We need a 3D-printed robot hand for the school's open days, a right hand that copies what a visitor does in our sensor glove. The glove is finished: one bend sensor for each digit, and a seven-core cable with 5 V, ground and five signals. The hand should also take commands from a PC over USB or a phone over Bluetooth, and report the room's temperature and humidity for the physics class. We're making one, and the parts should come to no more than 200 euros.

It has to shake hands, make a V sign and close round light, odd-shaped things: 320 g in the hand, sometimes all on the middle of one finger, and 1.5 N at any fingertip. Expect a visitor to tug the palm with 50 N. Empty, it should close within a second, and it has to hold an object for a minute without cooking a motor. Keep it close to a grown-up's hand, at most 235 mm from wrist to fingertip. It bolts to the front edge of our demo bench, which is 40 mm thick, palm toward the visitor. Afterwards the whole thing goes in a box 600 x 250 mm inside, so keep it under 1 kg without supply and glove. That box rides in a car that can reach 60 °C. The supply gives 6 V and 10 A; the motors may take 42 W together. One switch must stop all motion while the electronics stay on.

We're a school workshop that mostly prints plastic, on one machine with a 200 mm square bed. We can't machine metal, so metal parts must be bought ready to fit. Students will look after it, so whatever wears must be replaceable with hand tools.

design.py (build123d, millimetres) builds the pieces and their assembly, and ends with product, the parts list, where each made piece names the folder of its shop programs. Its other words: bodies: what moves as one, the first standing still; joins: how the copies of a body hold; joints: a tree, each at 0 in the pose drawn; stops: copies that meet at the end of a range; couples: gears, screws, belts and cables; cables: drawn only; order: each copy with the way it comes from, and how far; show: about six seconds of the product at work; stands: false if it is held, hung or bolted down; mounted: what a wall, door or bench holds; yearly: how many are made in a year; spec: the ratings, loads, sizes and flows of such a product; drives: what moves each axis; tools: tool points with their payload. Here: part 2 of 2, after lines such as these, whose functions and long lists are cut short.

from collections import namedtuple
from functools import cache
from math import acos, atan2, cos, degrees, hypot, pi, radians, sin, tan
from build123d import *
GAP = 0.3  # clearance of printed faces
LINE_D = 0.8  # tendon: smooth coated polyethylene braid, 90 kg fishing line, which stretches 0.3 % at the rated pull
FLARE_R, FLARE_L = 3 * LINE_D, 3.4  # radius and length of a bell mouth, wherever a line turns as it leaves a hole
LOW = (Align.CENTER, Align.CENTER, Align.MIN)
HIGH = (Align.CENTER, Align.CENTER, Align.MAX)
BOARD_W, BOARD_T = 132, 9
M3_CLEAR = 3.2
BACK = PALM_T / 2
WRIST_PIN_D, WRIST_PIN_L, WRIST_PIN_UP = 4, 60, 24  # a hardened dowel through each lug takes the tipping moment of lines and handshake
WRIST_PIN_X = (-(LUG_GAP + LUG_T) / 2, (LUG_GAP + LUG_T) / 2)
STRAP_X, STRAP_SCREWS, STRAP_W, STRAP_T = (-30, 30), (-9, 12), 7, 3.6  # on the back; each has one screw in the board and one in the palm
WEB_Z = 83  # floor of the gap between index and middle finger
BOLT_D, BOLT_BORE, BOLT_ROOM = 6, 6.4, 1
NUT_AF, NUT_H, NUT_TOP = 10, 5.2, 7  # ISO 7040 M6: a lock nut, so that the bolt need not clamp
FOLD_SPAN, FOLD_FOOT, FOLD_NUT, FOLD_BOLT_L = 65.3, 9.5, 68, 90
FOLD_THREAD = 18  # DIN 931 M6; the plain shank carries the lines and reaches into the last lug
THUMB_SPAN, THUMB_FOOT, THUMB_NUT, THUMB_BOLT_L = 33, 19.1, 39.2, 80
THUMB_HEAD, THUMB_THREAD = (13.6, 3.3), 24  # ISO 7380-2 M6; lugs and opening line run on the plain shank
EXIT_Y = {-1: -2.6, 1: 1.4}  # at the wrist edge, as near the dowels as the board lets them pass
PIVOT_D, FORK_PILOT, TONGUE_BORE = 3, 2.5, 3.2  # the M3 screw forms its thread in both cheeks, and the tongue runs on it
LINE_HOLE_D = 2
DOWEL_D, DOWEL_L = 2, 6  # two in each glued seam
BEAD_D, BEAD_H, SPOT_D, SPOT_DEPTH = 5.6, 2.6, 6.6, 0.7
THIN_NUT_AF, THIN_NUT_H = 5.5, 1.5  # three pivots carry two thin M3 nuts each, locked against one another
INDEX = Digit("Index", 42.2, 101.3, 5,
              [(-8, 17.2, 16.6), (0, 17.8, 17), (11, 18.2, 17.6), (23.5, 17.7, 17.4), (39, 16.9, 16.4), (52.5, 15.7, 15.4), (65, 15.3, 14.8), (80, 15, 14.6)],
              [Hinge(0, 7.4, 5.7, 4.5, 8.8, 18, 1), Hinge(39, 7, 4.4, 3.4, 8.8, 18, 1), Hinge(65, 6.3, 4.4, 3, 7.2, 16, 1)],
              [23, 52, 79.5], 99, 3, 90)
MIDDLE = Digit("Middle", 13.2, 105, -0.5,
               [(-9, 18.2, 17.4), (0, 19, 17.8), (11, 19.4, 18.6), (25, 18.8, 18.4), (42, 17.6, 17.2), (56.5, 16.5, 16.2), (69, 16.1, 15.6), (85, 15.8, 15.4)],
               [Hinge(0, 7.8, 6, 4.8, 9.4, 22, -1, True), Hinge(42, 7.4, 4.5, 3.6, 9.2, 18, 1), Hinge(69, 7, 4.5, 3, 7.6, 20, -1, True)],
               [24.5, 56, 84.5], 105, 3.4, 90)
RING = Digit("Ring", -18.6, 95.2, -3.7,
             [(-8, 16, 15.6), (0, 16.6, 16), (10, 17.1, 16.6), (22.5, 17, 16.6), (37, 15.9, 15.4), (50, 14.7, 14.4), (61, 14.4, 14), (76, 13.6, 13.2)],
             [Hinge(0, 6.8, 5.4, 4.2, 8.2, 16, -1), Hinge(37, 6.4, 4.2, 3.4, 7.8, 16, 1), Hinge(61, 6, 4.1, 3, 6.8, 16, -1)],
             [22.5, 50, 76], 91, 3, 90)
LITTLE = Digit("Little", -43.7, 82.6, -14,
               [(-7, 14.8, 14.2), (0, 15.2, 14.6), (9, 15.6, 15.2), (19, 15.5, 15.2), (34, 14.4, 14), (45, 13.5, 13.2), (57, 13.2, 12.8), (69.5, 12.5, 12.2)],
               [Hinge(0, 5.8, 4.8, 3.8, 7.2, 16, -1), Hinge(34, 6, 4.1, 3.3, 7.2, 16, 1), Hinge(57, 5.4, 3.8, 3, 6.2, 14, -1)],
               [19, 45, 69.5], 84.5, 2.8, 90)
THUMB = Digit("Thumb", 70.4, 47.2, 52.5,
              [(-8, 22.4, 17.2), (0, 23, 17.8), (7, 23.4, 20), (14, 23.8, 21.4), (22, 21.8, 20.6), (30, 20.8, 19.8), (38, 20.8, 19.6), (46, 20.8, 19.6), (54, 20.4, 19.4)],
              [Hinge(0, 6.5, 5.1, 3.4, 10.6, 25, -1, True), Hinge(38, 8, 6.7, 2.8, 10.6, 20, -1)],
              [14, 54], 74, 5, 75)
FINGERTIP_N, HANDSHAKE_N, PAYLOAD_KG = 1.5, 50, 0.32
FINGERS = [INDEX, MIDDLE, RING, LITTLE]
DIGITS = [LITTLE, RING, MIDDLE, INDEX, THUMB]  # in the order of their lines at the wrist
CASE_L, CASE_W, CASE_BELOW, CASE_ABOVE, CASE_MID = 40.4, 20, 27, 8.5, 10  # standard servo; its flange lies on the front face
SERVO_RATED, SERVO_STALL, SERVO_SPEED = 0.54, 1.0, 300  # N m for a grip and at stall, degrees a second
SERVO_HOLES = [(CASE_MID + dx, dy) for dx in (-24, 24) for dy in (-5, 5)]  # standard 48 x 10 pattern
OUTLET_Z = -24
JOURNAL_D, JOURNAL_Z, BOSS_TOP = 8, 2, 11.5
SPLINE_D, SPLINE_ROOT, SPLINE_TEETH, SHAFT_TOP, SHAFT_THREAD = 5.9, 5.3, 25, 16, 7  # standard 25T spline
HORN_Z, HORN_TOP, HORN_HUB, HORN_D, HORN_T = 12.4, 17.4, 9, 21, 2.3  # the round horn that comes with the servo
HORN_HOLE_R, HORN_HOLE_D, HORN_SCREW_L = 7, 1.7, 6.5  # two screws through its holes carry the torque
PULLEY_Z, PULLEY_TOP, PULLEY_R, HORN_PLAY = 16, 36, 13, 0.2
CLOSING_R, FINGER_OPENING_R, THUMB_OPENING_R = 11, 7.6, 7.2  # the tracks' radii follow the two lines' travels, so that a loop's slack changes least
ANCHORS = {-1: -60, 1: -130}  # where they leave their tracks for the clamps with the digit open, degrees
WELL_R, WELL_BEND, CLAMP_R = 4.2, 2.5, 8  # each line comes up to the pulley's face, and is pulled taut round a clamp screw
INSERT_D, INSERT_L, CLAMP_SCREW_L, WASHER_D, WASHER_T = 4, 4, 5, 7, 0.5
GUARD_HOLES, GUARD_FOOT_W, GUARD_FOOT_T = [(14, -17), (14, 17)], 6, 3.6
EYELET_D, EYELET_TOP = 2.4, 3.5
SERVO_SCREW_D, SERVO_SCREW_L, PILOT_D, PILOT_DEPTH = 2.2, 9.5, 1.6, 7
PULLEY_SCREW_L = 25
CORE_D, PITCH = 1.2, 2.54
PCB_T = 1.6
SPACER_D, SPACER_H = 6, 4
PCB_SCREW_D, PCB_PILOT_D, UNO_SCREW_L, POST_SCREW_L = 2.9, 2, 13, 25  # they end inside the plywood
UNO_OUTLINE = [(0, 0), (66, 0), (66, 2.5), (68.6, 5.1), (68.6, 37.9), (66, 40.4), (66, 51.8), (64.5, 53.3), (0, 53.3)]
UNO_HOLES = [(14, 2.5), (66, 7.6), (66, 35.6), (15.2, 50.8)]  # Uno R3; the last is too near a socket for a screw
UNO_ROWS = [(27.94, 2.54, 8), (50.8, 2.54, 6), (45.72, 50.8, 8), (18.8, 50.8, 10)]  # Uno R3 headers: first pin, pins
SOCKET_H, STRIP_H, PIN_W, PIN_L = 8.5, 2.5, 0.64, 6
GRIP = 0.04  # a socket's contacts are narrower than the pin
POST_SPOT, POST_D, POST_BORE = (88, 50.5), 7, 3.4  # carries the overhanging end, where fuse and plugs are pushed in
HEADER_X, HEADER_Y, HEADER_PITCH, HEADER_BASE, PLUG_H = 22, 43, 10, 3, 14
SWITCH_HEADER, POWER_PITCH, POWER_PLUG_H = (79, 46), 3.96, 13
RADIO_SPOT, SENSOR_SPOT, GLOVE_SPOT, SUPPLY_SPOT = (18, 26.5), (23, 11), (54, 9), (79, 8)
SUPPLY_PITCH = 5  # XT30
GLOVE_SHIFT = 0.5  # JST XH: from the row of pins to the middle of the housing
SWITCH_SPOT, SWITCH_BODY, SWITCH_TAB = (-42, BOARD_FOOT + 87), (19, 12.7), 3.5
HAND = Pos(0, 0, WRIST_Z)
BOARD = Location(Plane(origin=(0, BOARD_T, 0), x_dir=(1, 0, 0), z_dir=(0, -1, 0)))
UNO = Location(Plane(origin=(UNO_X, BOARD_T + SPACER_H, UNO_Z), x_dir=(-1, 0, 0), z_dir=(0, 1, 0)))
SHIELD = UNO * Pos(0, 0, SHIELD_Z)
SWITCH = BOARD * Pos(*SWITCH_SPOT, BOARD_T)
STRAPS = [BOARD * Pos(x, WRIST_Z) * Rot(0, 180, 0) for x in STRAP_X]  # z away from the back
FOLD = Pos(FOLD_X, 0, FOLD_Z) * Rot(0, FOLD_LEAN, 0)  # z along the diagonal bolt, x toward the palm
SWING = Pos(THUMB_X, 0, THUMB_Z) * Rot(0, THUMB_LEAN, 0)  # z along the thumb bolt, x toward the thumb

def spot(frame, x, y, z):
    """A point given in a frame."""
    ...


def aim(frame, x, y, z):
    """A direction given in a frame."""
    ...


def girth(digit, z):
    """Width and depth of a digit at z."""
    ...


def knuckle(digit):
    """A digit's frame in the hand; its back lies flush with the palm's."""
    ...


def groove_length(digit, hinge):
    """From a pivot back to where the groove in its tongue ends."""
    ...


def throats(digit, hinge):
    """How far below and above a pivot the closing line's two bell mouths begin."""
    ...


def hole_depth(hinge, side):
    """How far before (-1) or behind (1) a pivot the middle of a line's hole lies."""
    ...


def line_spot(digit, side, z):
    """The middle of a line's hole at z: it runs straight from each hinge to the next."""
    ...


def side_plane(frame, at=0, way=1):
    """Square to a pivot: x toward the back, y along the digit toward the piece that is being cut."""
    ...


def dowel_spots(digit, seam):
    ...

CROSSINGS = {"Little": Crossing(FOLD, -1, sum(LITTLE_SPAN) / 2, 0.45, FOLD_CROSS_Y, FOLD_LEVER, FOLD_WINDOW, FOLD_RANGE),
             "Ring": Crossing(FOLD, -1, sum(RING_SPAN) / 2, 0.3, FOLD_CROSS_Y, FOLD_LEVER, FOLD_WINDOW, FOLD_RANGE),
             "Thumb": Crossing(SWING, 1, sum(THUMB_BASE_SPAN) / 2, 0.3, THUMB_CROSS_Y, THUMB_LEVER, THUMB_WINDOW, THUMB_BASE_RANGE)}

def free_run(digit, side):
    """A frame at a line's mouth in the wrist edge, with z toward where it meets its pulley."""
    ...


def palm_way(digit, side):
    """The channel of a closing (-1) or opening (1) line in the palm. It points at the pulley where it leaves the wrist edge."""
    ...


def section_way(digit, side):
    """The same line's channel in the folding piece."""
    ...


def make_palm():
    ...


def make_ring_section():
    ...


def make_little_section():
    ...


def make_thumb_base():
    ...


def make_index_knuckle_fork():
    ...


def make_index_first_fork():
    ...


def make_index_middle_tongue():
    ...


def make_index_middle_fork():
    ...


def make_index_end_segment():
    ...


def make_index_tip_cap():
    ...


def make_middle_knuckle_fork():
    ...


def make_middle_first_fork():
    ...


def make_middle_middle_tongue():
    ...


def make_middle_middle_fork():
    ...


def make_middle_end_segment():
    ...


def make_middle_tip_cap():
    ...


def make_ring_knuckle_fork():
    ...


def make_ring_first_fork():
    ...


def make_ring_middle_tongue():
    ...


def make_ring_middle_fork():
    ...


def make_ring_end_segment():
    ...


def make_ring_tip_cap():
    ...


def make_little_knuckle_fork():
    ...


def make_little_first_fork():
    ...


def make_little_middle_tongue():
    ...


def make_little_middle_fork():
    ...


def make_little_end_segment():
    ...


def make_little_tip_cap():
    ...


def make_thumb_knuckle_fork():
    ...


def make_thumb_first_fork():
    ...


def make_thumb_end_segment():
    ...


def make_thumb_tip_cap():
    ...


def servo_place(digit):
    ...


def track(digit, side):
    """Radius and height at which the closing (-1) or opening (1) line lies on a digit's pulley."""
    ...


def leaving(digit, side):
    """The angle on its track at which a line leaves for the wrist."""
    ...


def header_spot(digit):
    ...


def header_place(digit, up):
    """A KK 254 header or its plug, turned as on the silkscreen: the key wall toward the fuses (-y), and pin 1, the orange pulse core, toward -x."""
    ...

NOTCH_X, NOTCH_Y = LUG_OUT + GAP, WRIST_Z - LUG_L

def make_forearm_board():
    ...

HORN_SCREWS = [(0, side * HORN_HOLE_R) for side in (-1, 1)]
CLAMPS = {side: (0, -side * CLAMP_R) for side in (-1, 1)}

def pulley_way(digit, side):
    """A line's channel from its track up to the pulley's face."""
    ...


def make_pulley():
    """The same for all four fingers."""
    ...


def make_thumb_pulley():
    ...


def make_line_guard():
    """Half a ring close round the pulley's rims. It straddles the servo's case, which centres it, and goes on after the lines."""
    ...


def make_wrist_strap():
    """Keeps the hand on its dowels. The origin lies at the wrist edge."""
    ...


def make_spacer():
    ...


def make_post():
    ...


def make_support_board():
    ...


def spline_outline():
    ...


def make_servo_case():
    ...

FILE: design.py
def make_servo_output():
    with BuildPart() as shaft:
        with Locations((0, 0, JOURNAL_Z + 0.05)):
            Cylinder(JOURNAL_D / 2 - 0.03, BOSS_TOP - JOURNAL_Z, align=LOW)
        with BuildSketch(Plane.XY.offset(BOSS_TOP)):
            add(spline_outline())
        extrude(amount=SHAFT_TOP - BOSS_TOP)
        with Locations((0, 0, SHAFT_TOP)):
            Cylinder(1.5, SHAFT_THREAD, align=HIGH, mode=Mode.SUBTRACT)
    return shaft.part


def make_horn():
    with BuildPart() as horn:
        with BuildSketch(Plane.XY.offset(HORN_TOP)):
            Circle(HORN_D / 2)
            with PolarLocations(HORN_HOLE_R, 4):
                Circle(HORN_HOLE_D / 2, mode=Mode.SUBTRACT)
        extrude(amount=-HORN_T)
        with Locations((0, 0, HORN_Z)):
            Cylinder(HORN_HUB / 2, HORN_TOP - HORN_Z, align=LOW)
            Cylinder(M3_CLEAR / 2, HORN_TOP, align=LOW, mode=Mode.SUBTRACT)
        with BuildSketch(Plane.XY.offset(HORN_Z)):
            add(spline_outline())
        extrude(amount=SHAFT_TOP - HORN_Z, mode=Mode.SUBTRACT)
    return horn.part


def hexagon(across, height):
    with BuildPart() as head:
        with BuildSketch():
            RegularPolygon(across / 2, 6, major_radius=False)
        extrude(amount=height)
        with BuildSketch(Plane.XZ):
            bevel = across * 0.06
            Polygon((0, 0), (across / 2, 0), (across * 0.6, bevel), (across * 0.6, height - bevel), (across / 2, height), (0, height), align=None)
        revolve(axis=Axis.Z, mode=Mode.INTERSECT)
    return head.part


def nut(d, across, height):
    with BuildPart() as part:
        add(hexagon(across, height))
        Cylinder(d / 2, height, align=LOW, mode=Mode.SUBTRACT)
    return part.part


def make_hinge_nut():
    with BuildPart() as part:
        add(hexagon(NUT_AF, NUT_H))
        Cylinder(4.7, NUT_TOP, align=LOW)
        fillet(part.edges().sort_by(Axis.Z)[-1], 0.7)
        Cylinder(BOLT_D / 2, NUT_TOP, align=LOW, mode=Mode.SUBTRACT)
    return part.part


def shank(d, length):
    with BuildPart() as part:
        Cylinder(d / 2, length, align=HIGH)
        chamfer(part.edges().sort_by(Axis.Z)[0], d / 10)
    return part.part


def make_fold_bolt():
    with BuildPart() as bolt:
        add(hexagon(NUT_AF, 4))
        add(shank(BOLT_D, FOLD_BOLT_L))
    return bolt.part


def make_thumb_bolt():
    d, height = THUMB_HEAD
    with BuildPart() as bolt:
        with BuildSketch(Plane.XZ):
            with BuildLine():
                Polyline((2.8, height), (0, height), (0, 0), (d / 2, 0), (d / 2, 1.2), (5.2, 1.2))
                RadiusArc((5.2, 1.2), (2.8, height), -5.6)
            make_face()
        revolve(axis=Axis.Z)
        add(shank(BOLT_D, THUMB_BOLT_L))
        with BuildSketch(Plane.XY.offset(height)):
            RegularPolygon(2, 6, major_radius=False)
        extrude(amount=-2.1, mode=Mode.SUBTRACT)
    return bolt.part


@cache
def pivot_screw(length):
    with BuildPart() as screw:
        add(shank(PIVOT_D, length))
        with BuildSketch():
            RegularPolygon(0.75, 6, major_radius=False)
        extrude(amount=-2, mode=Mode.SUBTRACT)
    return screw.part


@cache
def pan_screw(length):
    """ISO 7045 M3"""
    with BuildPart() as screw:
        Cylinder(2.8, 2.4, align=LOW)
        fillet(screw.edges().sort_by(Axis.Z)[-1], 1.3)
        add(shank(3, length))
        with Locations((0, 0, 2.4)):
            Box(2.8, 0.6, 1.4, align=HIGH, mode=Mode.SUBTRACT)
            Box(0.6, 2.8, 1.4, align=HIGH, mode=Mode.SUBTRACT)
    return screw.part


def make_clamp_screw():
    """The origin lies under its captive washer."""
    with BuildPart() as screw:
        with Locations((0, 0, WASHER_T)):
            add(pan_screw(CLAMP_SCREW_L))
        Cylinder(WASHER_D / 2, WASHER_T, align=LOW)
    return screw.part


def make_insert():
    with BuildPart() as insert:
        Cylinder(INSERT_D / 2, INSERT_L, align=HIGH)
        Cylinder(1.5, INSERT_L, align=HIGH, mode=Mode.SUBTRACT)
    return insert.part


@cache
def tapping_screw(d, length):
    rim, top = 0.95 * d, 0.83 * d
    with BuildPart() as screw:
        with BuildSketch(Plane.XZ):
            Polygon((0, -length), (0.1 * d, -length), (d / 2, 0.8 * d - length), (d / 2, 0), (rim, 0), (rim, 0.58 * top), (0.65 * rim, top), (0, top), align=None)
        revolve(axis=Axis.Z)
        with Locations((0, 0, top)):
            Box(rim, 0.5, top / 2, align=HIGH, mode=Mode.SUBTRACT)
            Box(0.5, rim, top / 2, align=HIGH, mode=Mode.SUBTRACT)
    return screw.part


@cache
def dowel_pin(d, length):
    with BuildPart() as dowel:
        Cylinder(d / 2, length, align=LOW)
        chamfer(dowel.edges().filter_by(GeomType.CIRCLE), d / 10)
    return dowel.part


def make_glue_bead():
    with BuildPart() as bead:
        with BuildSketch(Plane.XZ):
            with BuildLine():
                Polyline((0, BEAD_H), (0, 0), (BEAD_D / 2, 0))
                RadiusArc((BEAD_D / 2, 0), (0, BEAD_H), -(BEAD_D ** 2 / 8 / BEAD_H + BEAD_H / 2))
            make_face()
        revolve(axis=Axis.Z)
    return bead.part


def make_controller():
    with BuildPart() as uno:
        with BuildSketch():
            Polygon(*UNO_OUTLINE, align=None)
            with Locations(*UNO_HOLES):
                Circle(M3_CLEAR / 2, mode=Mode.SUBTRACT)
        extrude(amount=PCB_T)
        # USB socket, supply jack, processor, USB chip, crystal, reset key, regulator
        for x, y, length, width, height in ((1.8, 38.1, 16, 12, 10.8), (4.6, 7.8, 12.8, 9, 10.8), (45.5, 16.4, 35.5, 9.8, 7), (20, 34.5, 5, 5, 1),
                                            (19, 26, 11, 4.5, 3.5), (6, 49.5, 6, 6, 3.5), (7.5, 18.5, 3.5, 6.5, 1.7)):
            with Locations((x, y, PCB_T)):
                Box(length, width, height, align=LOW)
        with Locations((18.5, 9.5, PCB_T), (24, 9.5, PCB_T)):
            Cylinder(2.6, 5.8, align=LOW)
        with Locations((-6.2, 38.1, PCB_T + 5.6)):
            Box(16, 8.5, 7.8, mode=Mode.SUBTRACT)
        with Locations((-1.8, 7.8, PCB_T + 6.5)):
            Cylinder(3.1, 18, rotation=(0, 90, 0), mode=Mode.SUBTRACT)
        for x, y, count in UNO_ROWS:
            with Locations((x + (count - 1) * PITCH / 2, y, PCB_T)):
                Box(count * PITCH, PITCH, SOCKET_H, align=LOW)
            with Locations(*[(x + k * PITCH, y, PCB_T + SOCKET_H) for k in range(count)]):
                Box(PIN_W - GRIP, PIN_W - GRIP, PIN_L + 0.5, align=HIGH, mode=Mode.SUBTRACT)
    return uno.part


@cache
def pin_strip(count):
    """Hangs under the support board; the origin is its first pin."""
    with BuildPart() as strip:
        with Locations(((count - 1) * PITCH / 2, 0)):
            Box(count * PITCH, PITCH, STRIP_H, align=HIGH)
            with GridLocations(PITCH, 0, count, 1):
                Box(PIN_W, PIN_W, STRIP_H + PIN_L, align=HIGH)
    return strip.part


def keyed_header(count, pitch, depth, pin):
    """Pins on a base, with a wall behind that lets the plug on one way only."""
    with BuildPart() as header:
        Box(count * pitch, depth + 2, HEADER_BASE, align=LOW)
        with Locations((0, depth / 2 + 0.55)):
            Box((count - 1) * pitch, 0.9, HEADER_BASE + 8, align=LOW)
        with GridLocations(pitch, 0, count, 1):
            Box(pin, pin, HEADER_BASE + 7, align=LOW)
    return header.part


def keyed_plug(count, pitch, depth, pin, height, wire):
    with BuildPart() as plug:
        Box(count * pitch, depth, height, align=LOW)
        with Locations((0, depth / 2)):
            with GridLocations(count * pitch - 0.8, 0, 2, 1):  # key ribs beside the header's wall
                Box(0.8, 1.6, 7, align=LOW)
        with GridLocations(pitch, 0, count, 1):
            Box(pin - GRIP, pin - GRIP, 7.5, align=LOW, mode=Mode.SUBTRACT)
        with Locations((0, 0, height)):
            with GridLocations(pitch, 0, count, 1):
                Cylinder(wire / 2 + 0.2, 2, align=HIGH, mode=Mode.SUBTRACT)
    return plug.part


def make_radio():
    """HC-05 on its carrier; the origin is the middle of its six pins."""
    with BuildPart() as radio:
        Box(PITCH, 6 * PITCH, STRIP_H, align=LOW)
        with Locations((17, 0, STRIP_H)):
            Box(37.5, 16, 1.2, align=LOW)
        with Locations((21.5, 0, STRIP_H + 1.2)):
            Box(27, 13, 0.8, align=LOW)
        with Locations((14, 0, STRIP_H + 2), (23, 0, STRIP_H + 2)):
            Box(7, 7, 1, align=LOW)
    return radio.part


def make_climate_sensor():
    with BuildPart() as sensor:
        Box(12, 5.5, 15.5, align=LOW)
        with BuildSketch(Plane.XZ.offset(2.75)):
            with Locations((0, 8.5)):
                with GridLocations(2.6, 3, 4, 4):
                    Rectangle(1.5, 1.8)
        extrude(amount=-1, mode=Mode.SUBTRACT)
    return sensor.part


def make_supply_socket():
    """XT30PW; the origin lies between its two solder pins, the mouth faces +x, and the bevelled side is pin 1, the minus."""
    with BuildPart() as socket:
        with BuildSketch(Plane.YZ.offset(-1.5)):
            Polygon((5.1, 0), (5.1, 5.2), (-3.7, 5.2), (-5.1, 3.8), (-5.1, 1.4), (-3.7, 0), align=None)
        extrude(amount=14.6)
        with BuildSketch(Plane.YZ.offset(6.6)):
            Polygon((4.5, 0.6), (4.5, 4.6), (-3.4, 4.6), (-4.5, 3.5), (-4.5, 1.7), (-3.4, 0.6), align=None)
        extrude(amount=6.5, mode=Mode.SUBTRACT)
        with Locations(*[(8, side * SUPPLY_PITCH / 2, 2.6) for side in (-1, 1)]):
            Cylinder(1, 8, rotation=(0, 90, 0))
    return socket.part


def make_glove_socket():
    """JST XH, 7 pins, as on the silkscreen: pin 1, the 5 V, toward -x, and the two key slots in the wall that is nearer the pins."""
    with BuildPart() as socket:
        with Locations((0, -GLOVE_SHIFT)):
            Box(19.9, 5.8, 7, align=LOW)
        with Locations((0, -GLOVE_SHIFT, 2)):
            Box(18.3, 4.2, 5, align=LOW, mode=Mode.SUBTRACT)
        with Locations((-7.2, 2, 3), (7.2, 2, 3)):
            Box(1.5, 2, 4, align=LOW, mode=Mode.SUBTRACT)
        with GridLocations(2.5, 0, 7, 1):
            Box(PIN_W, PIN_W, 6.2, align=LOW)
    return socket.part


def make_switch():
    with BuildPart() as switch:
        with BuildSketch():
            RectangleRounded(*SWITCH_BODY, 0.5)
        extrude(amount=-11)
        Box(21, 15, 2, align=LOW)
        with BuildSketch(Plane.XZ):
            Polygon((-8.3, 2), (8.3, 2), (8.3, 5.1), (0, 3.1), (-8.3, 2.6), align=None)
        extrude(amount=5, both=True)
        with Locations((-SWITCH_TAB, 0, -11), (SWITCH_TAB, 0, -11)):
            Box(0.8, 4.8, 6.1, align=HIGH)
    return switch.part


# ---------------------------------------------------------------- places and motion
FINGER_PIECES = ["knuckle fork", "first fork", "middle tongue", "middle fork", "end segment", "tip cap"]
CARRIERS = {"Little": "little palm", "Ring": "ring palm", "Middle": "frame", "Index": "frame", "Thumb": "thumb base"}
PIVOTS = [(d, h) for d in DIGITS for h in d.hinges]
SEAMS = [(d, seam) for d in DIGITS for seam in d.seams]


def place(digit):
    return HAND * knuckle(digit)


def pivot_place(digit, hinge, out):
    """On a pivot, z toward the side that its screw comes from; out is measured from the spot face on the other side."""
    return place(digit) * Location(side_plane(Pos(), hinge.at, hinge.side)) * Pos(0, 0, SPOT_DEPTH - girth(digit, hinge.at)[0] / 2 + out)


def screw_kind(hinge):
    return f"{'Nutted pivot' if hinge.nut else 'Pivot'} screw {hinge.screw}"


def pivot_screws(length, with_nut=False):
    return [pivot_place(d, h, length) * pivot_screw(length) for d, h in PIVOTS if (h.screw, h.nut) == (length, with_nut)]


def pivot_screw_name(digit, hinge):
    return f"{screw_kind(hinge)}-{[p for p in PIVOTS if screw_kind(p[1]) == screw_kind(hinge)].index((digit, hinge)) + 1}"


def screw_threads(digit, hinge):
    """One M3 thread: it forms its own in the cheeks, and runs in the nut where it stands out."""
    free = hinge.screw + 2 * SPOT_DEPTH - girth(digit, hinge.at)[0] if hinge.nut else 0
    return [{"male": True, "d": PIVOT_D, "pitch": pitch, "from": [0, 0, -a], "to": [0, 0, -b]} for pitch, a, b in ((0.5, 0, free), (-0.5, free, hinge.screw)) if b > a]


def link_names(digit):
    return [f"{digit.name.lower()} {link}" for link in (("first", "end") if digit is THUMB else ("first", "middle", "end"))]


def take_up(digit, hinge):
    """The closing line that a hinge takes up as it folds: it leaves the drum, and runs round the two bell mouths and straight between them."""
    (below, above), front = throats(digit, hinge), hole_depth(hinge, -1) + LINE_HOLE_D / 2 + FLARE_R
    a, b = Vector(-below, front), Vector(above, front)
    return (b - a).length - (b.rotate(Axis.Z, digit.bend) - a).length - (FLARE_R + LINE_D / 2) * radians(digit.bend)


def closing_travel(digit):
    """The line that a full curl takes up."""
    cross = CROSSINGS.get(digit.name)
    return sum(take_up(digit, hinge) for hinge in digit.hinges) + (cross.lever * radians(cross.range) if cross else 0)


def stroke(digit):
    """The servo's angle for a full curl."""
    return round(degrees(closing_travel(digit) / CLOSING_R))


def bends_of(path, inset):
    """The points and headings of a channel: just inside each mouth, and where its straights and bends meet."""
    edges = path.order_edges()
    run = [sum(e.length for e in edges[:k]) for k in range(1, len(edges))]
    return [(path @ (s / path.length), path % (s / path.length)) for s in (inset, *[s for s in run if inset + 1 < s < path.length - inset - 1], path.length - inset)]


def clamp_run(digit, side):
    """A line's end in the pulley's frame: round the clamp screw under its washer, down the well and out to the track."""
    clamp, well = Vector(*CLAMPS[side], PULLEY_TOP + LINE_D / 2), Vector(-side * WELL_R, 0, PULLEY_TOP + LINE_D / 2)
    heading, r = (well - clamp).normalized(), (WASHER_D - LINE_D) / 2 - 0.5
    turn = [(clamp + heading.rotate(Axis.Z, a) * r, heading.rotate(Axis.Z, a - 90)) for a in (255, 165, 75)]
    down = [(p, -t) for p, t in bends_of(pulley_way(digit, side), 2.5)[::-1]]
    return [*turn, (well - turn[-1][1] * WELL_BEND, turn[-1][1]), (well - Vector(0, 0, WELL_BEND), Vector(0, 0, -1)), *down[1:]]


def hinge_run(digit, hinge, side):
    """A line's points and headings below and above a hinge: the closing line rises from its bell mouths over the drum, and the opening line passes behind it."""
    if side > 0:
        ends = hinge.hub + GAP if hinge.at else groove_length(digit, hinge), hinge.hub + GAP
        return [(Vector(0, hinge.drum + LINE_D / 2, hinge.at + way * end), (0, 0, 1)) for way, end in zip((-1, 1), ends)]
    roof = hole_depth(hinge, side) + (LINE_HOLE_D - LINE_D) / 2
    return [(Vector(0, -roof, hinge.at + way * end), (0, way * LINE_D / end, 1)) for way, end in zip((-1, 1), throats(digit, hinge))]


def tendon(digit, side):
    """A closing (-1) or opening (1) line, from its clamp on the pulley to its knot under the cap."""
    servo, pulley, (r, z) = servo_place(digit), f"{digit.name.lower()} pulley", track(digit, side)
    first, leaves = ANCHORS[side] + 10 * side, leaving(digit, side)
    turns = [first + (leaves - first) * k / (3 + 2 * side) for k in range(3 + 2 * side)]
    through = [[pulley, spot(servo, *p), aim(servo, *t)] for p, t in clamp_run(digit, side)]
    through += [[pulley, spot(servo * Rot(0, 0, a), r, 0, z), aim(servo * Rot(0, 0, a), 0, side, 0)] for a in turns]
    rim, free = spot(servo * Rot(0, 0, leaves), r, 0, z), aim(free_run(digit, side), 0, 0, -1)
    through += [["frame", rim, (free + aim(servo * Rot(0, 0, leaves), 0, side, 0)).normalized()], ["frame", rim + free * 8, free]]
    for body, path in [("frame", palm_way(digit, side))] + ([(CARRIERS[digit.name], section_way(digit, side))] if digit.name in CROSSINGS else []):
        through += [[body, spot(HAND, *p), t] for p, t in bends_of(path, 1.5)]
    through.pop()  # the knuckle's own points follow
    links, frame = [CARRIERS[digit.name], *link_names(digit)], place(digit)
    for k, hinge in enumerate(digit.hinges):
        through += [[body, spot(frame, *p), aim(frame, *t)] for body, (p, t) in zip(links[k:], hinge_run(digit, hinge, side))]
    through.append([links[-1], spot(frame, *line_spot(digit, side, digit.seams[-1] + 1)), aim(frame, 0, 0, 1)])
    return {"d": LINE_D, "finish": "#8fb8b4 plastic", "through": through}

def servo_core(digit, k, colour):
    """One of the three cores of a servo's lead: back over the case and down to its plug."""
    servo, plug = servo_place(digit), SHIELD * Pos(*header_spot(digit), PCB_T + HEADER_BASE + PLUG_H)
    x, y, over = CASE_MID - CASE_L / 2, -k * CORE_D, -CASE_BELOW - 8
    up, down = (0, 0, 1), (0, 0, -1)
    return {"d": CORE_D, "finish": colour, "through": [
        ["frame", spot(servo, x + 0.9, y, OUTLET_Z), up], ["frame", spot(servo, x - 1, y, OUTLET_Z), up],
        ["frame", spot(servo, x - 6.5, y, (OUTLET_Z + over) / 2), (0, 1, 0)], ["frame", spot(servo, x - 1, y, over), down],
        ["frame", spot(servo, CASE_MID, y, over + 2), down], ["frame", spot(plug, k * CORE_D * 1.5, 9, 9), down],
        ["frame", spot(plug, k * PITCH, 0, 1), (0, -1, 0)], ["frame", spot(plug, k * PITCH, 0, -1.9), (0, -1, 0)]]}


def switch_wire(side):
    plug = SHIELD * Pos(*SWITCH_HEADER, PCB_T + HEADER_BASE + POWER_PLUG_H)
    return {"d": 2.4, "finish": "red plastic", "through": [
        ["frame", spot(SWITCH, side * SWITCH_TAB, 0, -17.1), (0, 1, 0)], ["frame", spot(plug, -side * 2.5, 20, 17), (0, 0, -1)],
        ["frame", spot(plug, -side * POWER_PITCH / 2, 0, 1), (0, -1, 0)], ["frame", spot(plug, -side * POWER_PITCH / 2, 0, -1.9), (0, -1, 0)]]}


if __name__ == "__main__":
    case, output, horn, pulley, servo_screw = make_servo_case(), make_servo_output(), make_horn(), make_pulley(), tapping_screw(SERVO_SCREW_D, SERVO_SCREW_L)
    dowel, bead, spacer = dowel_pin(DOWEL_D, DOWEL_L), make_glue_bead(), make_spacer()
    guard, insert, clamp_screw, horn_screw = make_line_guard(), make_insert(), make_clamp_screw(), tapping_screw(SERVO_SCREW_D, HORN_SCREW_L)
    hinge_nut, thin_nut = make_hinge_nut(), nut(PIVOT_D, THIN_NUT_AF, THIN_NUT_H)
    servo_header, servo_plug = keyed_header(3, PITCH, 3.6, PIN_W), keyed_plug(3, PITCH, 3.6, PIN_W, PLUG_H, CORE_D)
    OVER = Rot(180, 0, 0)
    assembly = Compound(children=[
        BOARD * make_forearm_board(),  # Forearm board-1
        HAND * make_palm(),  # Palm-1
        HAND * make_ring_section(),  # Ring section-1
        HAND * make_little_section(),  # Little section-1
        HAND * make_thumb_base(),  # Thumb base-1
        place(INDEX) * make_index_knuckle_fork(),  # Index knuckle fork-1
        place(INDEX) * make_index_first_fork(),  # Index first fork-1
        place(INDEX) * make_index_middle_tongue(),  # Index middle tongue-1
        place(INDEX) * make_index_middle_fork(),  # Index middle fork-1
        place(INDEX) * make_index_end_segment(),  # Index end segment-1
        place(INDEX) * make_index_tip_cap(),  # Index tip cap-1
        place(MIDDLE) * make_middle_knuckle_fork(),  # Middle knuckle fork-1
        place(MIDDLE) * make_middle_first_fork(),  # Middle first fork-1
        place(MIDDLE) * make_middle_middle_tongue(),  # Middle middle tongue-1
        place(MIDDLE) * make_middle_middle_fork(),  # Middle middle fork-1
        place(MIDDLE) * make_middle_end_segment(),  # Middle end segment-1
        place(MIDDLE) * make_middle_tip_cap(),  # Middle tip cap-1
        place(RING) * make_ring_knuckle_fork(),  # Ring knuckle fork-1
        place(RING) * make_ring_first_fork(),  # Ring first fork-1
        place(RING) * make_ring_middle_tongue(),  # Ring middle tongue-1
        place(RING) * make_ring_middle_fork(),  # Ring middle fork-1
        place(RING) * make_ring_end_segment(),  # Ring end segment-1
        place(RING) * make_ring_tip_cap(),  # Ring tip cap-1
        place(LITTLE) * make_little_knuckle_fork(),  # Little knuckle fork-1
        place(LITTLE) * make_little_first_fork(),  # Little first fork-1
        place(LITTLE) * make_little_middle_tongue(),  # Little middle tongue-1
        place(LITTLE) * make_little_middle_fork(),  # Little middle fork-1
        place(LITTLE) * make_little_end_segment(),  # Little end segment-1
        place(LITTLE) * make_little_tip_cap(),  # Little tip cap-1
        place(THUMB) * make_thumb_knuckle_fork(),  # Thumb knuckle fork-1
        place(THUMB) * make_thumb_first_fork(),  # Thumb first fork-1
        place(THUMB) * make_thumb_end_segment(),  # Thumb end segment-1
        place(THUMB) * make_thumb_tip_cap(),  # Thumb tip cap-1
        *pivot_screws(14),  # Pivot screw 14
        *pivot_screws(16),  # Pivot screw 16
        *pivot_screws(18),  # Pivot screw 18
        *pivot_screws(20),  # Pivot screw 20
        *pivot_screws(20, True),  # Nutted pivot screw 20
        *pivot_screws(22, True),  # Nutted pivot screw 22
        *pivot_screws(25, True),  # Nutted pivot screw 25
        *[pivot_place(d, h, girth(d, h.at)[0] - 2 * SPOT_DEPTH + k * THIN_NUT_H) * Rot(0, 0, 30 * k) * thin_nut for d, h in PIVOTS if h.nut for k in (0, 1)],  # Pivot nut
        *[pivot_place(d, h, 0) * OVER * bead for d, h in PIVOTS],  # Glue bead
        *[place(d) * Pos(x, y, z - DOWEL_L / 2) * dowel for d, seam in SEAMS for x, y, z in dowel_spots(d, seam)],  # Dowel
        *[Pos(x, BOARD_T / 2, NOTCH_Y + WRIST_PIN_UP - WRIST_PIN_L) * dowel_pin(WRIST_PIN_D, WRIST_PIN_L) for x in WRIST_PIN_X],  # Wrist dowel
        HAND * FOLD * Pos(0, 0, -FOLD_FOOT) * OVER * make_fold_bolt(),  # Fold bolt-1
        HAND * SWING * Pos(0, 0, -THUMB_FOOT) * OVER * make_thumb_bolt(),  # Thumb bolt-1
        *[HAND * frame * Pos(0, 0, z) * hinge_nut for frame, z in ((FOLD, FOLD_NUT), (SWING, THUMB_NUT))],  # Hinge nut
        *[strap * make_wrist_strap() for strap in STRAPS],  # Wrist strap
        *[strap * Pos(0, y, STRAP_T) * servo_screw for strap in STRAPS for y in STRAP_SCREWS],  # Wrist screw
        *[servo_place(d) * case for d in DIGITS],  # Servo case
        *[servo_place(d) * output for d in DIGITS],  # Servo output
        *[servo_place(d) * horn for d in DIGITS],  # Horn
        *[servo_place(d) * pulley for d in DIGITS if d in FINGERS],  # Pulley
        servo_place(THUMB) * make_thumb_pulley(),  # Thumb pulley-1
        *[servo_place(d) * Pos(0, 0, PULLEY_TOP) * pan_screw(PULLEY_SCREW_L) for d in DIGITS],  # Pulley screw
        *[servo_place(d) * Pos(x, y, HORN_TOP - HORN_T) * OVER * horn_screw for d in DIGITS for x, y in HORN_SCREWS],  # Horn screw
        *[servo_place(d) * Pos(x, y, PULLEY_TOP) * insert for d in DIGITS for x, y in CLAMPS.values()],  # Clamp insert
        *[servo_place(d) * Pos(x, y, PULLEY_TOP + LINE_D) * clamp_screw for d in DIGITS for x, y in CLAMPS.values()],  # Clamp screw
        *[servo_place(d) * guard for d in DIGITS],  # Line guard
        *[servo_place(d) * Pos(x, y, GUARD_FOOT_T) * servo_screw for d in DIGITS for x, y in GUARD_HOLES],  # Guard screw
        *[servo_place(d) * Pos(x, y, EYELET_TOP) * servo_screw for d in DIGITS for x, y in SERVO_HOLES],  # Servo screw
        UNO * make_controller(),  # Controller-1
        *[UNO * Pos(x, y, -SPACER_H) * spacer for x, y in UNO_HOLES[:3]],  # Spacer
        *[UNO * Pos(x, y, PCB_T) * tapping_screw(PCB_SCREW_D, UNO_SCREW_L) for x, y in UNO_HOLES[:3]],  # Controller screw
        UNO * Pos(*POST_SPOT, -SPACER_H) * make_post(),  # Post-1
        SHIELD * Pos(*POST_SPOT, PCB_T) * tapping_screw(PCB_SCREW_D, POST_SCREW_L),  # Post screw-1
        SHIELD * make_support_board(),  # Support board-1
        *[SHIELD * Pos(x, y) * pin_strip(n) for x, y, n in UNO_ROWS if n == 6],  # Pin strip 6
        *[SHIELD * Pos(x, y) * pin_strip(n) for x, y, n in UNO_ROWS if n == 8],  # Pin strip 8
        *[SHIELD * Pos(x, y) * pin_strip(n) for x, y, n in UNO_ROWS if n == 10],  # Pin strip 10
        *[header_place(d, 0) * servo_header for d in DIGITS],  # Servo header
        *[header_place(d, HEADER_BASE) * servo_plug for d in DIGITS],  # Servo plug
        SHIELD * Pos(*SWITCH_HEADER, PCB_T) * keyed_header(2, POWER_PITCH, 6.5, 1.14),  # Switch header-1
        SHIELD * Pos(*SWITCH_HEADER, PCB_T + HEADER_BASE) * keyed_plug(2, POWER_PITCH, 6.5, 1.14, POWER_PLUG_H, 2.4),  # Switch plug-1
        SHIELD * Pos(*RADIO_SPOT, PCB_T) * make_radio(),  # Radio module-1
        SHIELD * Pos(*SENSOR_SPOT, PCB_T) * make_climate_sensor(),  # Climate sensor-1
        SHIELD * Pos(*SUPPLY_SPOT, PCB_T) * make_supply_socket(),  # Supply socket-1
        SHIELD * Pos(*GLOVE_SPOT, PCB_T) * make_glove_socket(),  # Glove socket-1
        SWITCH * make_switch(),  # Stop switch-1
    ])


def printed(name):
    return {"folder": name.lower().replace(" ", "_"), "material": "PETG", "finish": "white plastic"}


def bought(name, finish, material, grams):
    return {"bought": name, "finish": finish, "material": material, "grams": grams}


def halves(digit):
    """The printed pieces of each link of a digit, in pairs."""
    names = [f"{digit.name} {piece}" for piece in FINGER_PIECES if digit is not THUMB or not piece.startswith("middle")]
    return list(zip(names[::2], names[1::2]))


def copies(name, numbers):
    return [f"{name}-{n}" for n in numbers]


FIVE = range(1, 6)
FRONT, REAR = (0, -1, 0), (0, 1, 0)
pieces = {
    "Forearm board": {"folder": "forearm_board", "material": "plywood", "finish": "plywood"},
    **{name: printed(name) for name in ("Palm", "Ring section", "Little section", "Thumb base", "Pulley", "Thumb pulley", "Line guard", "Wrist strap", "Post")},
    **{name: printed(name) for d in DIGITS for pair in halves(d) for name in pair},
    "Support board": {"folder": "support_board", "material": "FR4", "finish": "green"},
    **{screw_kind(h): {**bought(f"socket set screw M3 x {h.screw}, DIN 913", "zinc steel", "steel", round(0.045 * h.screw, 2)),
                       "threads": screw_threads(d, h)} for d, h in PIVOTS},
    "Pivot nut": {"bought": "ISO4035 M3"},
    "Glue bead": bought("white epoxy resin, a drop", "white plastic", "epoxy resin", 0.04),
    "Dowel": {"bought": f"ISO2338 {DOWEL_D}x{DOWEL_L}"},
    "Wrist dowel": bought(f"hardened dowel pin {WRIST_PIN_D} x {WRIST_PIN_L}, DIN 6325", "steel", "bearing steel 100Cr6", 5.9),
    "Fold bolt": {**bought(f"part-threaded hexagon bolt M6 x {FOLD_BOLT_L}, DIN 931", "zinc steel", "steel", 22),
                  "threads": [{"male": True, "d": BOLT_D, "pitch": 1, "from": [0, 0, FOLD_THREAD - FOLD_BOLT_L], "to": [0, 0, -FOLD_BOLT_L]}]},
    "Thumb bolt": {**bought(f"flanged button head screw M6 x {THUMB_BOLT_L}, ISO 7380-2", "zinc steel", "steel", 19),
                   "threads": [{"male": True, "d": BOLT_D, "pitch": 1, "from": [0, 0, THUMB_THREAD - THUMB_BOLT_L], "to": [0, 0, -THUMB_BOLT_L]}]},
    "Hinge nut": {"bought": "ISO7040 M6"},
    "Servo case": bought("servo MG996R, 6 V 1.4 A stall, 1.0 N m", "black plastic", "PA6", 50),
    "Servo output": {**bought("servo MG996R, 6 V 1.4 A stall, 1.0 N m", "brass", "brass", 5),
                     "threads": [{"male": False, "d": 3, "pitch": 0.5, "from": [0, 0, SHAFT_TOP], "to": [0, 0, SHAFT_TOP - SHAFT_THREAD]}]},
    "Horn": bought(f"round servo horn {HORN_D} mm for a 25T spline", "black plastic", "PA6", 1),
    "Horn screw": {"bought": f"TAPPING {SERVO_SCREW_D}x{HORN_SCREW_L}"},
    "Clamp insert": {"bought": f"INSERT M3x{INSERT_L}"},
    "Clamp screw": {**bought(f"pan head screw M3 x {CLAMP_SCREW_L} with captive washer, ISO 10644", "zinc steel", "steel", 0.8),
                    "threads": [{"male": True, "d": 3, "pitch": 0.5, "from": [0, 0, 0], "to": [0, 0, WASHER_T - CLAMP_SCREW_L]}]},
    "Guard screw": {"bought": f"TAPPING {SERVO_SCREW_D}x{SERVO_SCREW_L}"},
    "Pulley screw": {"bought": f"ISO7045 M3x{PULLEY_SCREW_L}"},  # with thread-locker; the spline and the horn carry the torque
    "Servo screw": {"bought": f"TAPPING {SERVO_SCREW_D}x{SERVO_SCREW_L}"},
    "Wrist screw": {"bought": f"TAPPING {SERVO_SCREW_D}x{SERVO_SCREW_L}"},
    "Controller": bought("Arduino Uno R3 controller board, 5 V", "#0f6f8f plastic", "FR4", 25),
    "Spacer": bought("nylon spacer 6 x 3.2 x 4", "white plastic", "PA6", 0.1),
    "Controller screw": {"bought": f"TAPPING {PCB_SCREW_D}x{UNO_SCREW_L}"},
    "Post screw": {"bought": f"TAPPING {PCB_SCREW_D}x{POST_SCREW_L}"},
    **{f"Pin strip {n}": bought(f"pin strip 1 x {n}, 2.54 pitch, 3 A", "black plastic", "PBT", 0.07 * n) for _, _, n in UNO_ROWS},
    "Servo header": bought("keyed header KK 254, 3 pins, 4 A", "white plastic", "PA6", 0.4),
    "Servo plug": bought("keyed plug KK 254, 3 poles, 4 A", "black plastic", "PA6", 0.5),
    "Switch header": bought("keyed header JST VH, 2 pins, 10 A", "white plastic", "PA6", 0.7),
    "Switch plug": bought("keyed plug JST VH, 2 poles, 10 A", "white plastic", "PA6", 0.9),
    "Radio module": bought("HC-05 Bluetooth module, 5 V 40 mA", "#1d4fa0 plastic", "FR4", 3.5),
    "Climate sensor": bought("DHT11 temperature and humidity sensor, 5 V 1 mA", "#3f9fdc plastic", "ABS", 1),
    "Supply socket": bought("DC supply inlet socket XT30PW, 6 V 15 A", "yellow plastic", "PA6", 1.5),
    "Glove socket": bought("keyed socket JST XH, 7 pins, for the glove's cable", "white plastic", "PA6", 0.7),
    "Stop switch": {"bought": "SWITCH rocker"},
}
bodies = {"frame": ["Forearm board-1", "Palm-1"], "ring palm": ["Ring section-1"], "little palm": ["Little section-1"], "thumb base": ["Thumb base-1"]}
joins, joints, stops, couples, drives, capping, pulley_groups, digit_steps = [], [], [], [], [], [], [], {}
for n, digit in enumerate(DIGITS, 1):
    name, links, pairs = digit.name.lower(), link_names(digit), [[f"{p}-1" for p in pair] for pair in halves(digit)]
    across, along = aim(place(digit), 1, 0, 0), aim(place(digit), 0, 0, 1)
    servo, steps, moved = servo_place(digit), [], []

    wheel = "Thumb pulley-1" if digit is THUMB else f"Pulley-{n}"
    horn_screws, inserts, clamp_screws = (copies(piece, (2 * n - 1, 2 * n)) for piece in ("Horn screw", "Clamp insert", "Clamp screw"))
    bodies[f"{name} pulley"] = [f"Servo output-{n}", f"Horn-{n}", wheel, f"Pulley screw-{n}", *horn_screws, *inserts, *clamp_screws]
    joins += [[insert, wheel, "press"] for insert in inserts]
    pulley_groups.append({"group": f"{name} pulley", "steps": [
        {"put": [wheel]}, {"put": inserts, "from": FRONT, "travel": 6}, {"put": clamp_screws, "from": FRONT, "travel": 6},
        {"put": [f"Horn-{n}"], "from": REAR, "travel": 6}, {"put": horn_screws, "from": REAR, "travel": 10}]})
    # The servo turns 180 degrees: a full curl leaves 28 or more, of which the line's stretch takes 7. The range ends at the curl
    joints.append({"name": f"{name} servo", "type": "hinge", "on": "frame", "moves": f"{name} pulley", "at": spot(servo, 0, 0, BOSS_TOP), "axis": (0, -1, 0), "range": [0, stroke(digit)]})
    drives.append({"joint": f"{name} servo", "by": [f"Servo case-{n}", f"Servo output-{n}"], "rated": SERVO_RATED, "peak": SERVO_STALL, "speed": SERVO_SPEED})
    if cross := CROSSINGS.get(digit.name):
        carrier = CARRIERS[digit.name]
        joints.append({"name": carrier, "type": "hinge", "on": "frame", "moves": carrier, "at": spot(HAND * cross.frame, 0, 0, cross.along),
                       "axis": aim(cross.frame, 0, 0, -cross.out), "range": [0, cross.range]})
        stops.append({"joint": carrier, "at": cross.range, "between": [bodies[carrier][0], "Palm-1"]})
        moved.append((carrier, cross.range))

    for link, (lower, upper), seam in zip(links, pairs, digit.seams):
        dowels = copies("Dowel", (2 * SEAMS.index((digit, seam)) + k for k in (1, 2)))
        bodies[link] = [lower, upper, *dowels]
        joins += [[lower, upper, "glue"], *[[pin, half, "glue"] for pin in dowels for half in (lower, upper)]]
        gluing = [{"put": [lower]}, {"put": dowels, "from": along, "travel": 6}, {"put": [upper], "from": along, "travel": 8}]
        if link == links[-1]:
            capping.append(gluing.pop())
        steps.append({"group": link, "steps": gluing})

    pinning = []
    for k, hinge in enumerate(digit.hinges):
        fork = pairs[0][0] if k == 0 else pairs[k - 1][1]
        screw, drop = pivot_screw_name(digit, hinge), f"Glue bead-{PIVOTS.index((digit, hinge)) + 1}"
        nuts = [f"Pivot nut-{2 * [p for p in PIVOTS if p[1].nut].index((digit, hinge)) + m}" for m in (1, 2) if hinge.nut]
        bodies[links[max(k - 1, 0)]] += [screw, drop, *nuts]
        joins.append([drop, fork, "glue"])
        joint = f"{name} {'knuckle' if k == 0 else links[k].split()[1] + ' joint'}"
        joints.append({"name": joint, "type": "hinge", "on": links[k - 1] if k else CARRIERS[digit.name], "moves": links[k], "at": spot(place(digit), 0, 0, hinge.at), "axis": across, "range": [0, digit.bend]})
        moved.append((joint, digit.bend))
        if k or digit is THUMB:
            stops.append({"joint": joint, "at": digit.bend, "between": [fork, pairs[k][0] if k else "Thumb base-1"]})
        pinning.append([{"put": [screw], "from": across * hinge.side, "travel": hinge.screw + 2},
                        *[{"put": [p], "from": across * hinge.side, "travel": 6} for p in nuts], {"put": [drop], "in_place": "poured"}])
    # One line moves all hinges of a digit, each as far as its stop or what it holds, so that the digit wraps round it.
    # The largest lever goes first: knuckle, middle joint, end joint, then the section; in the thumb, base, knuckle, end joint.
    couples += [{"follows": joint, "drive": f"{name} servo", "ratio": angle / stroke(digit), "cable": True} for joint, angle in moved]

    chain = [{"put": [f"@{links[0]}"]}] + [step for link, pins in zip(links[1:], pinning[1:]) for step in ({"put": [f"@{link}"], "from": along, "travel": 20}, *pins)]
    digit_steps[digit.name] = [{"group": name, "steps": steps + chain}, {"put": [f"@{name}"], "from": along, "travel": 20}, *pinning[0]]

STRIPS = ["Pin strip 6-1", "Pin strip 8-1", "Pin strip 8-2", "Pin strip 10-1"]
ON_SHIELD = [*copies("Servo header", FIVE), "Switch header-1", "Radio module-1", "Climate sensor-1", "Supply socket-1", "Glove socket-1"]
WRIST_DOWELS = copies("Wrist dowel", (1, 2))
# Plugs and pin strips are held by their sprung contacts and pull off by hand
joins += [["Stop switch-1", "Forearm board-1", "glue"], ["Switch plug-1", "Switch header-1", "press"],
          *[[pin, "Forearm board-1", "glue"] for pin in WRIST_DOWELS],
          *[[part, "Support board-1", "solder"] for part in STRIPS + ON_SHIELD], *[[strip, "Controller-1", "press"] for strip in STRIPS],
          *[[f"Servo plug-{n}", f"Servo header-{n}", "press"] for n in FIVE]]

order = [
    {"put": ["Forearm board-1"]},
    *[{"put": [f"Servo case-{n}", f"Servo output-{n}"], "from": FRONT, "travel": 35} for n in FIVE],
    {"put": copies("Servo screw", range(1, 21)), "from": FRONT, "travel": 25},
    *[step for group in pulley_groups for step in (group, {"put": [f"@{group['group']}"], "from": FRONT, "travel": 25})],
    {"put": copies("Pulley screw", FIVE), "from": FRONT, "travel": PULLEY_SCREW_L + 6},
    {"put": ["Stop switch-1"], "from": FRONT, "travel": 22},
    {"put": copies("Spacer", (1, 2, 3)), "from": REAR, "travel": 8},
    {"put": ["Controller-1"], "from": REAR, "travel": 20},
    {"put": copies("Controller screw", (1, 2, 3)), "from": REAR, "travel": 26},
    {"put": ["Post-1"], "from": REAR, "travel": 20},
    {"group": "shield", "steps": [{"put": ["Support board-1"]}, {"put": STRIPS, "from": FRONT, "travel": 5}, {"put": ON_SHIELD, "from": REAR, "travel": 5}]},
    {"put": ["@shield"], "from": REAR, "travel": 15},
    {"put": ["Post screw-1"], "from": REAR, "travel": 42},
    {"put": [*copies("Servo plug", FIVE), "Switch plug-1"], "from": REAR, "travel": 15},
    {"group": "hand", "steps": [
        {"put": ["Palm-1"]},
        {"put": copies("Hinge nut", (1, 2)), "from": REAR, "travel": 18},
        {"group": "thumb on its base", "steps": [{"put": ["Thumb base-1"]}, *digit_steps["Thumb"]]},
        *[{"put": [piece], "from": FRONT, "travel": 24} for piece in ("Ring section-1", "Little section-1", "@thumb on its base")],
        {"put": ["Fold bolt-1"], "from": aim(FOLD, 0, 0, -1), "travel": FOLD_BOLT_L + 5},
        {"put": ["Thumb bolt-1"], "from": aim(SWING, 0, 0, -1), "travel": THUMB_BOLT_L + 5},
        *[step for digit in FINGERS for step in digit_steps[digit.name]]]},
    {"put": WRIST_DOWELS, "from": (0, 0, 1), "travel": WRIST_PIN_L},
    {"put": ["@hand"], "from": (0, 0, 1), "travel": WRIST_PIN_UP + 6},
    {"put": copies("Wrist strap", (1, 2)), "from": REAR, "travel": 10},
    {"put": copies("Wrist screw", range(1, 5)), "from": REAR, "travel": 15},
    # The lines are threaded and tied at the tips. Each is pulled taut and wound twice clockwise under its clamp screw where its loop is tightest:
    # the thumb open; a finger straight, with its knuckle at 35 degrees and its servo at 18. That leaves 1 mm of slack at most over the stroke.
    # Slack is taken up there later in the same way, with caps and guards left on
    *capping,  # a dab of hot-melt, so that a cap pulls off for a new line
    {"put": copies("Line guard", FIVE), "from": FRONT, "travel": 40},
    {"put": copies("Guard screw", range(1, 11)), "from": FRONT, "travel": 42},
]


def curl(seconds, **parts):
    """Moves digits to a part of their stroke."""
    return {"move": {f"{d.name.lower()} servo": round(stroke(d) * parts[d.name]) for d in DIGITS if d.name in parts}, "seconds": seconds}


# Rails. An outside supply, 6 V 10 A, plugs into the XT30 socket of the support board and feeds a 7.5 A fuse.
#   Behind the fuse: the stop switch (two 1.25 mm2 wires to a JST VH plug, 10 A) and, through a 0.25 A resettable fuse, a low-dropout 5 V regulator.
#   Behind the switch: the servo rail, 6 V, 7 A with all five stalled, with 1000 uF; the switch cuts all drives.
#   Each servo has a resettable fuse of its own, which holds 1.5 A and trips at 3 A, under its plug's 4 A, and a 0.1 ohm shunt in its return.
#   The logic rail, 0.1 A, comes from the regulator through a diode (4.7 V), or from USB when a PC is plugged in.
#   It feeds the Uno, the radio, the climate sensor, the shunts' multiplexer and the glove's five dividers.
# Each servo holds its own bridge and potentiometer. Its three-core lead (0.34 mm2, 1.4 A at stall) is cut to length and ends in a keyed plug,
#   with the pulse on pin 1, 6 V on 2 and the return on 3: thumb D10, index D9, middle D6, ring D5, little D3. There are no brakes, and no wires in the hand.
#   A digit stops closing or opening when its servo draws 0.75 A, the rated torque; after 5 s it eases to 0.4 A, and friction in the gears keeps the grip.
# Inputs: servo currents on A5 through a 74HC4051 (D2, D4, D7), DHT11 on D8, HC-05 on D12 and D13, a PC on the Uno's USB socket.
#   The glove is worn by the user, like a pendant, and is left out: its cable ends at the 7-pole socket, with the bend sensors on A0 to A4.
cables = [*[tendon(d, side) for d in DIGITS for side in (-1, 1)],
          *[servo_core(d, k, colour) for d in DIGITS for k, colour in ((-1, "#e8781e plastic"), (0, "#c0281e plastic"), (1, "#4a2c20 plastic"))],
          switch_wire(-1), switch_wire(1)]

product = {
    "name": "Glove-controlled printed robot hand",
    "yearly": 1,
    "pieces": pieces,
    "bodies": bodies,
    "joins": joins,
    "joints": joints,
    "stops": stops,
    "couples": couples,
    "drives": drives,
    "cables": cables,
    "order": order,
    "tools": [{"on": "Middle middle tongue-1", "at": spot(place(MIDDLE), 0, -8, MIDDLE.seams[1]), "payload_kg": PAYLOAD_KG}],
    # The gestures keep the digits apart, whether their hinges fold one after another or all together:
    # the thumb goes to a quarter of its stroke at most with index or middle finger, and to 0.45 with ring or little finger
    "show": [curl(0.9, Little=0.45, Ring=0.45, Middle=0.45, Index=0.5, Thumb=0.2),  # a handshake
             curl(0.6, Little=0, Ring=0, Middle=0, Index=0, Thumb=0),
             curl(1.1, Little=0.7, Ring=0.7, Thumb=0.45),  # a V sign
             curl(0.7, Little=0, Ring=0, Thumb=0),
             curl(0.8, Index=0.8, Middle=0.8),
             curl(0.7, Index=0, Middle=0),
             curl(0.8, Thumb=0.9),  # four fingers up
             curl(0.6, Thumb=0)],
    "stands": False,
    "mounted": ["Forearm board-1"],  # bolted to a bench edge
    "spec": {"grams": 890, "volts": 6, "watts": 42,
             "loads": [*[{"on": f"{d.name} tip cap-1", "newtons": FINGERTIP_N, "way": REAR, "at": spot(place(d), 0, -5, d.tip - 8)} for d in DIGITS],
                       {"on": "Palm-1", "newtons": HANDSHAKE_N, "way": FRONT, "at": spot(HAND, MIDDLE.x, BACK, WEB_Z / 2)},
                       {"on": "Palm-1", "newtons": round(len(DIGITS) * 1000 * SERVO_STALL / CLOSING_R), "way": (0, 0, -1),  # all closing lines at stall
                        "at": spot(HAND, 0, EXIT_Y[-1], 0)}]},
}
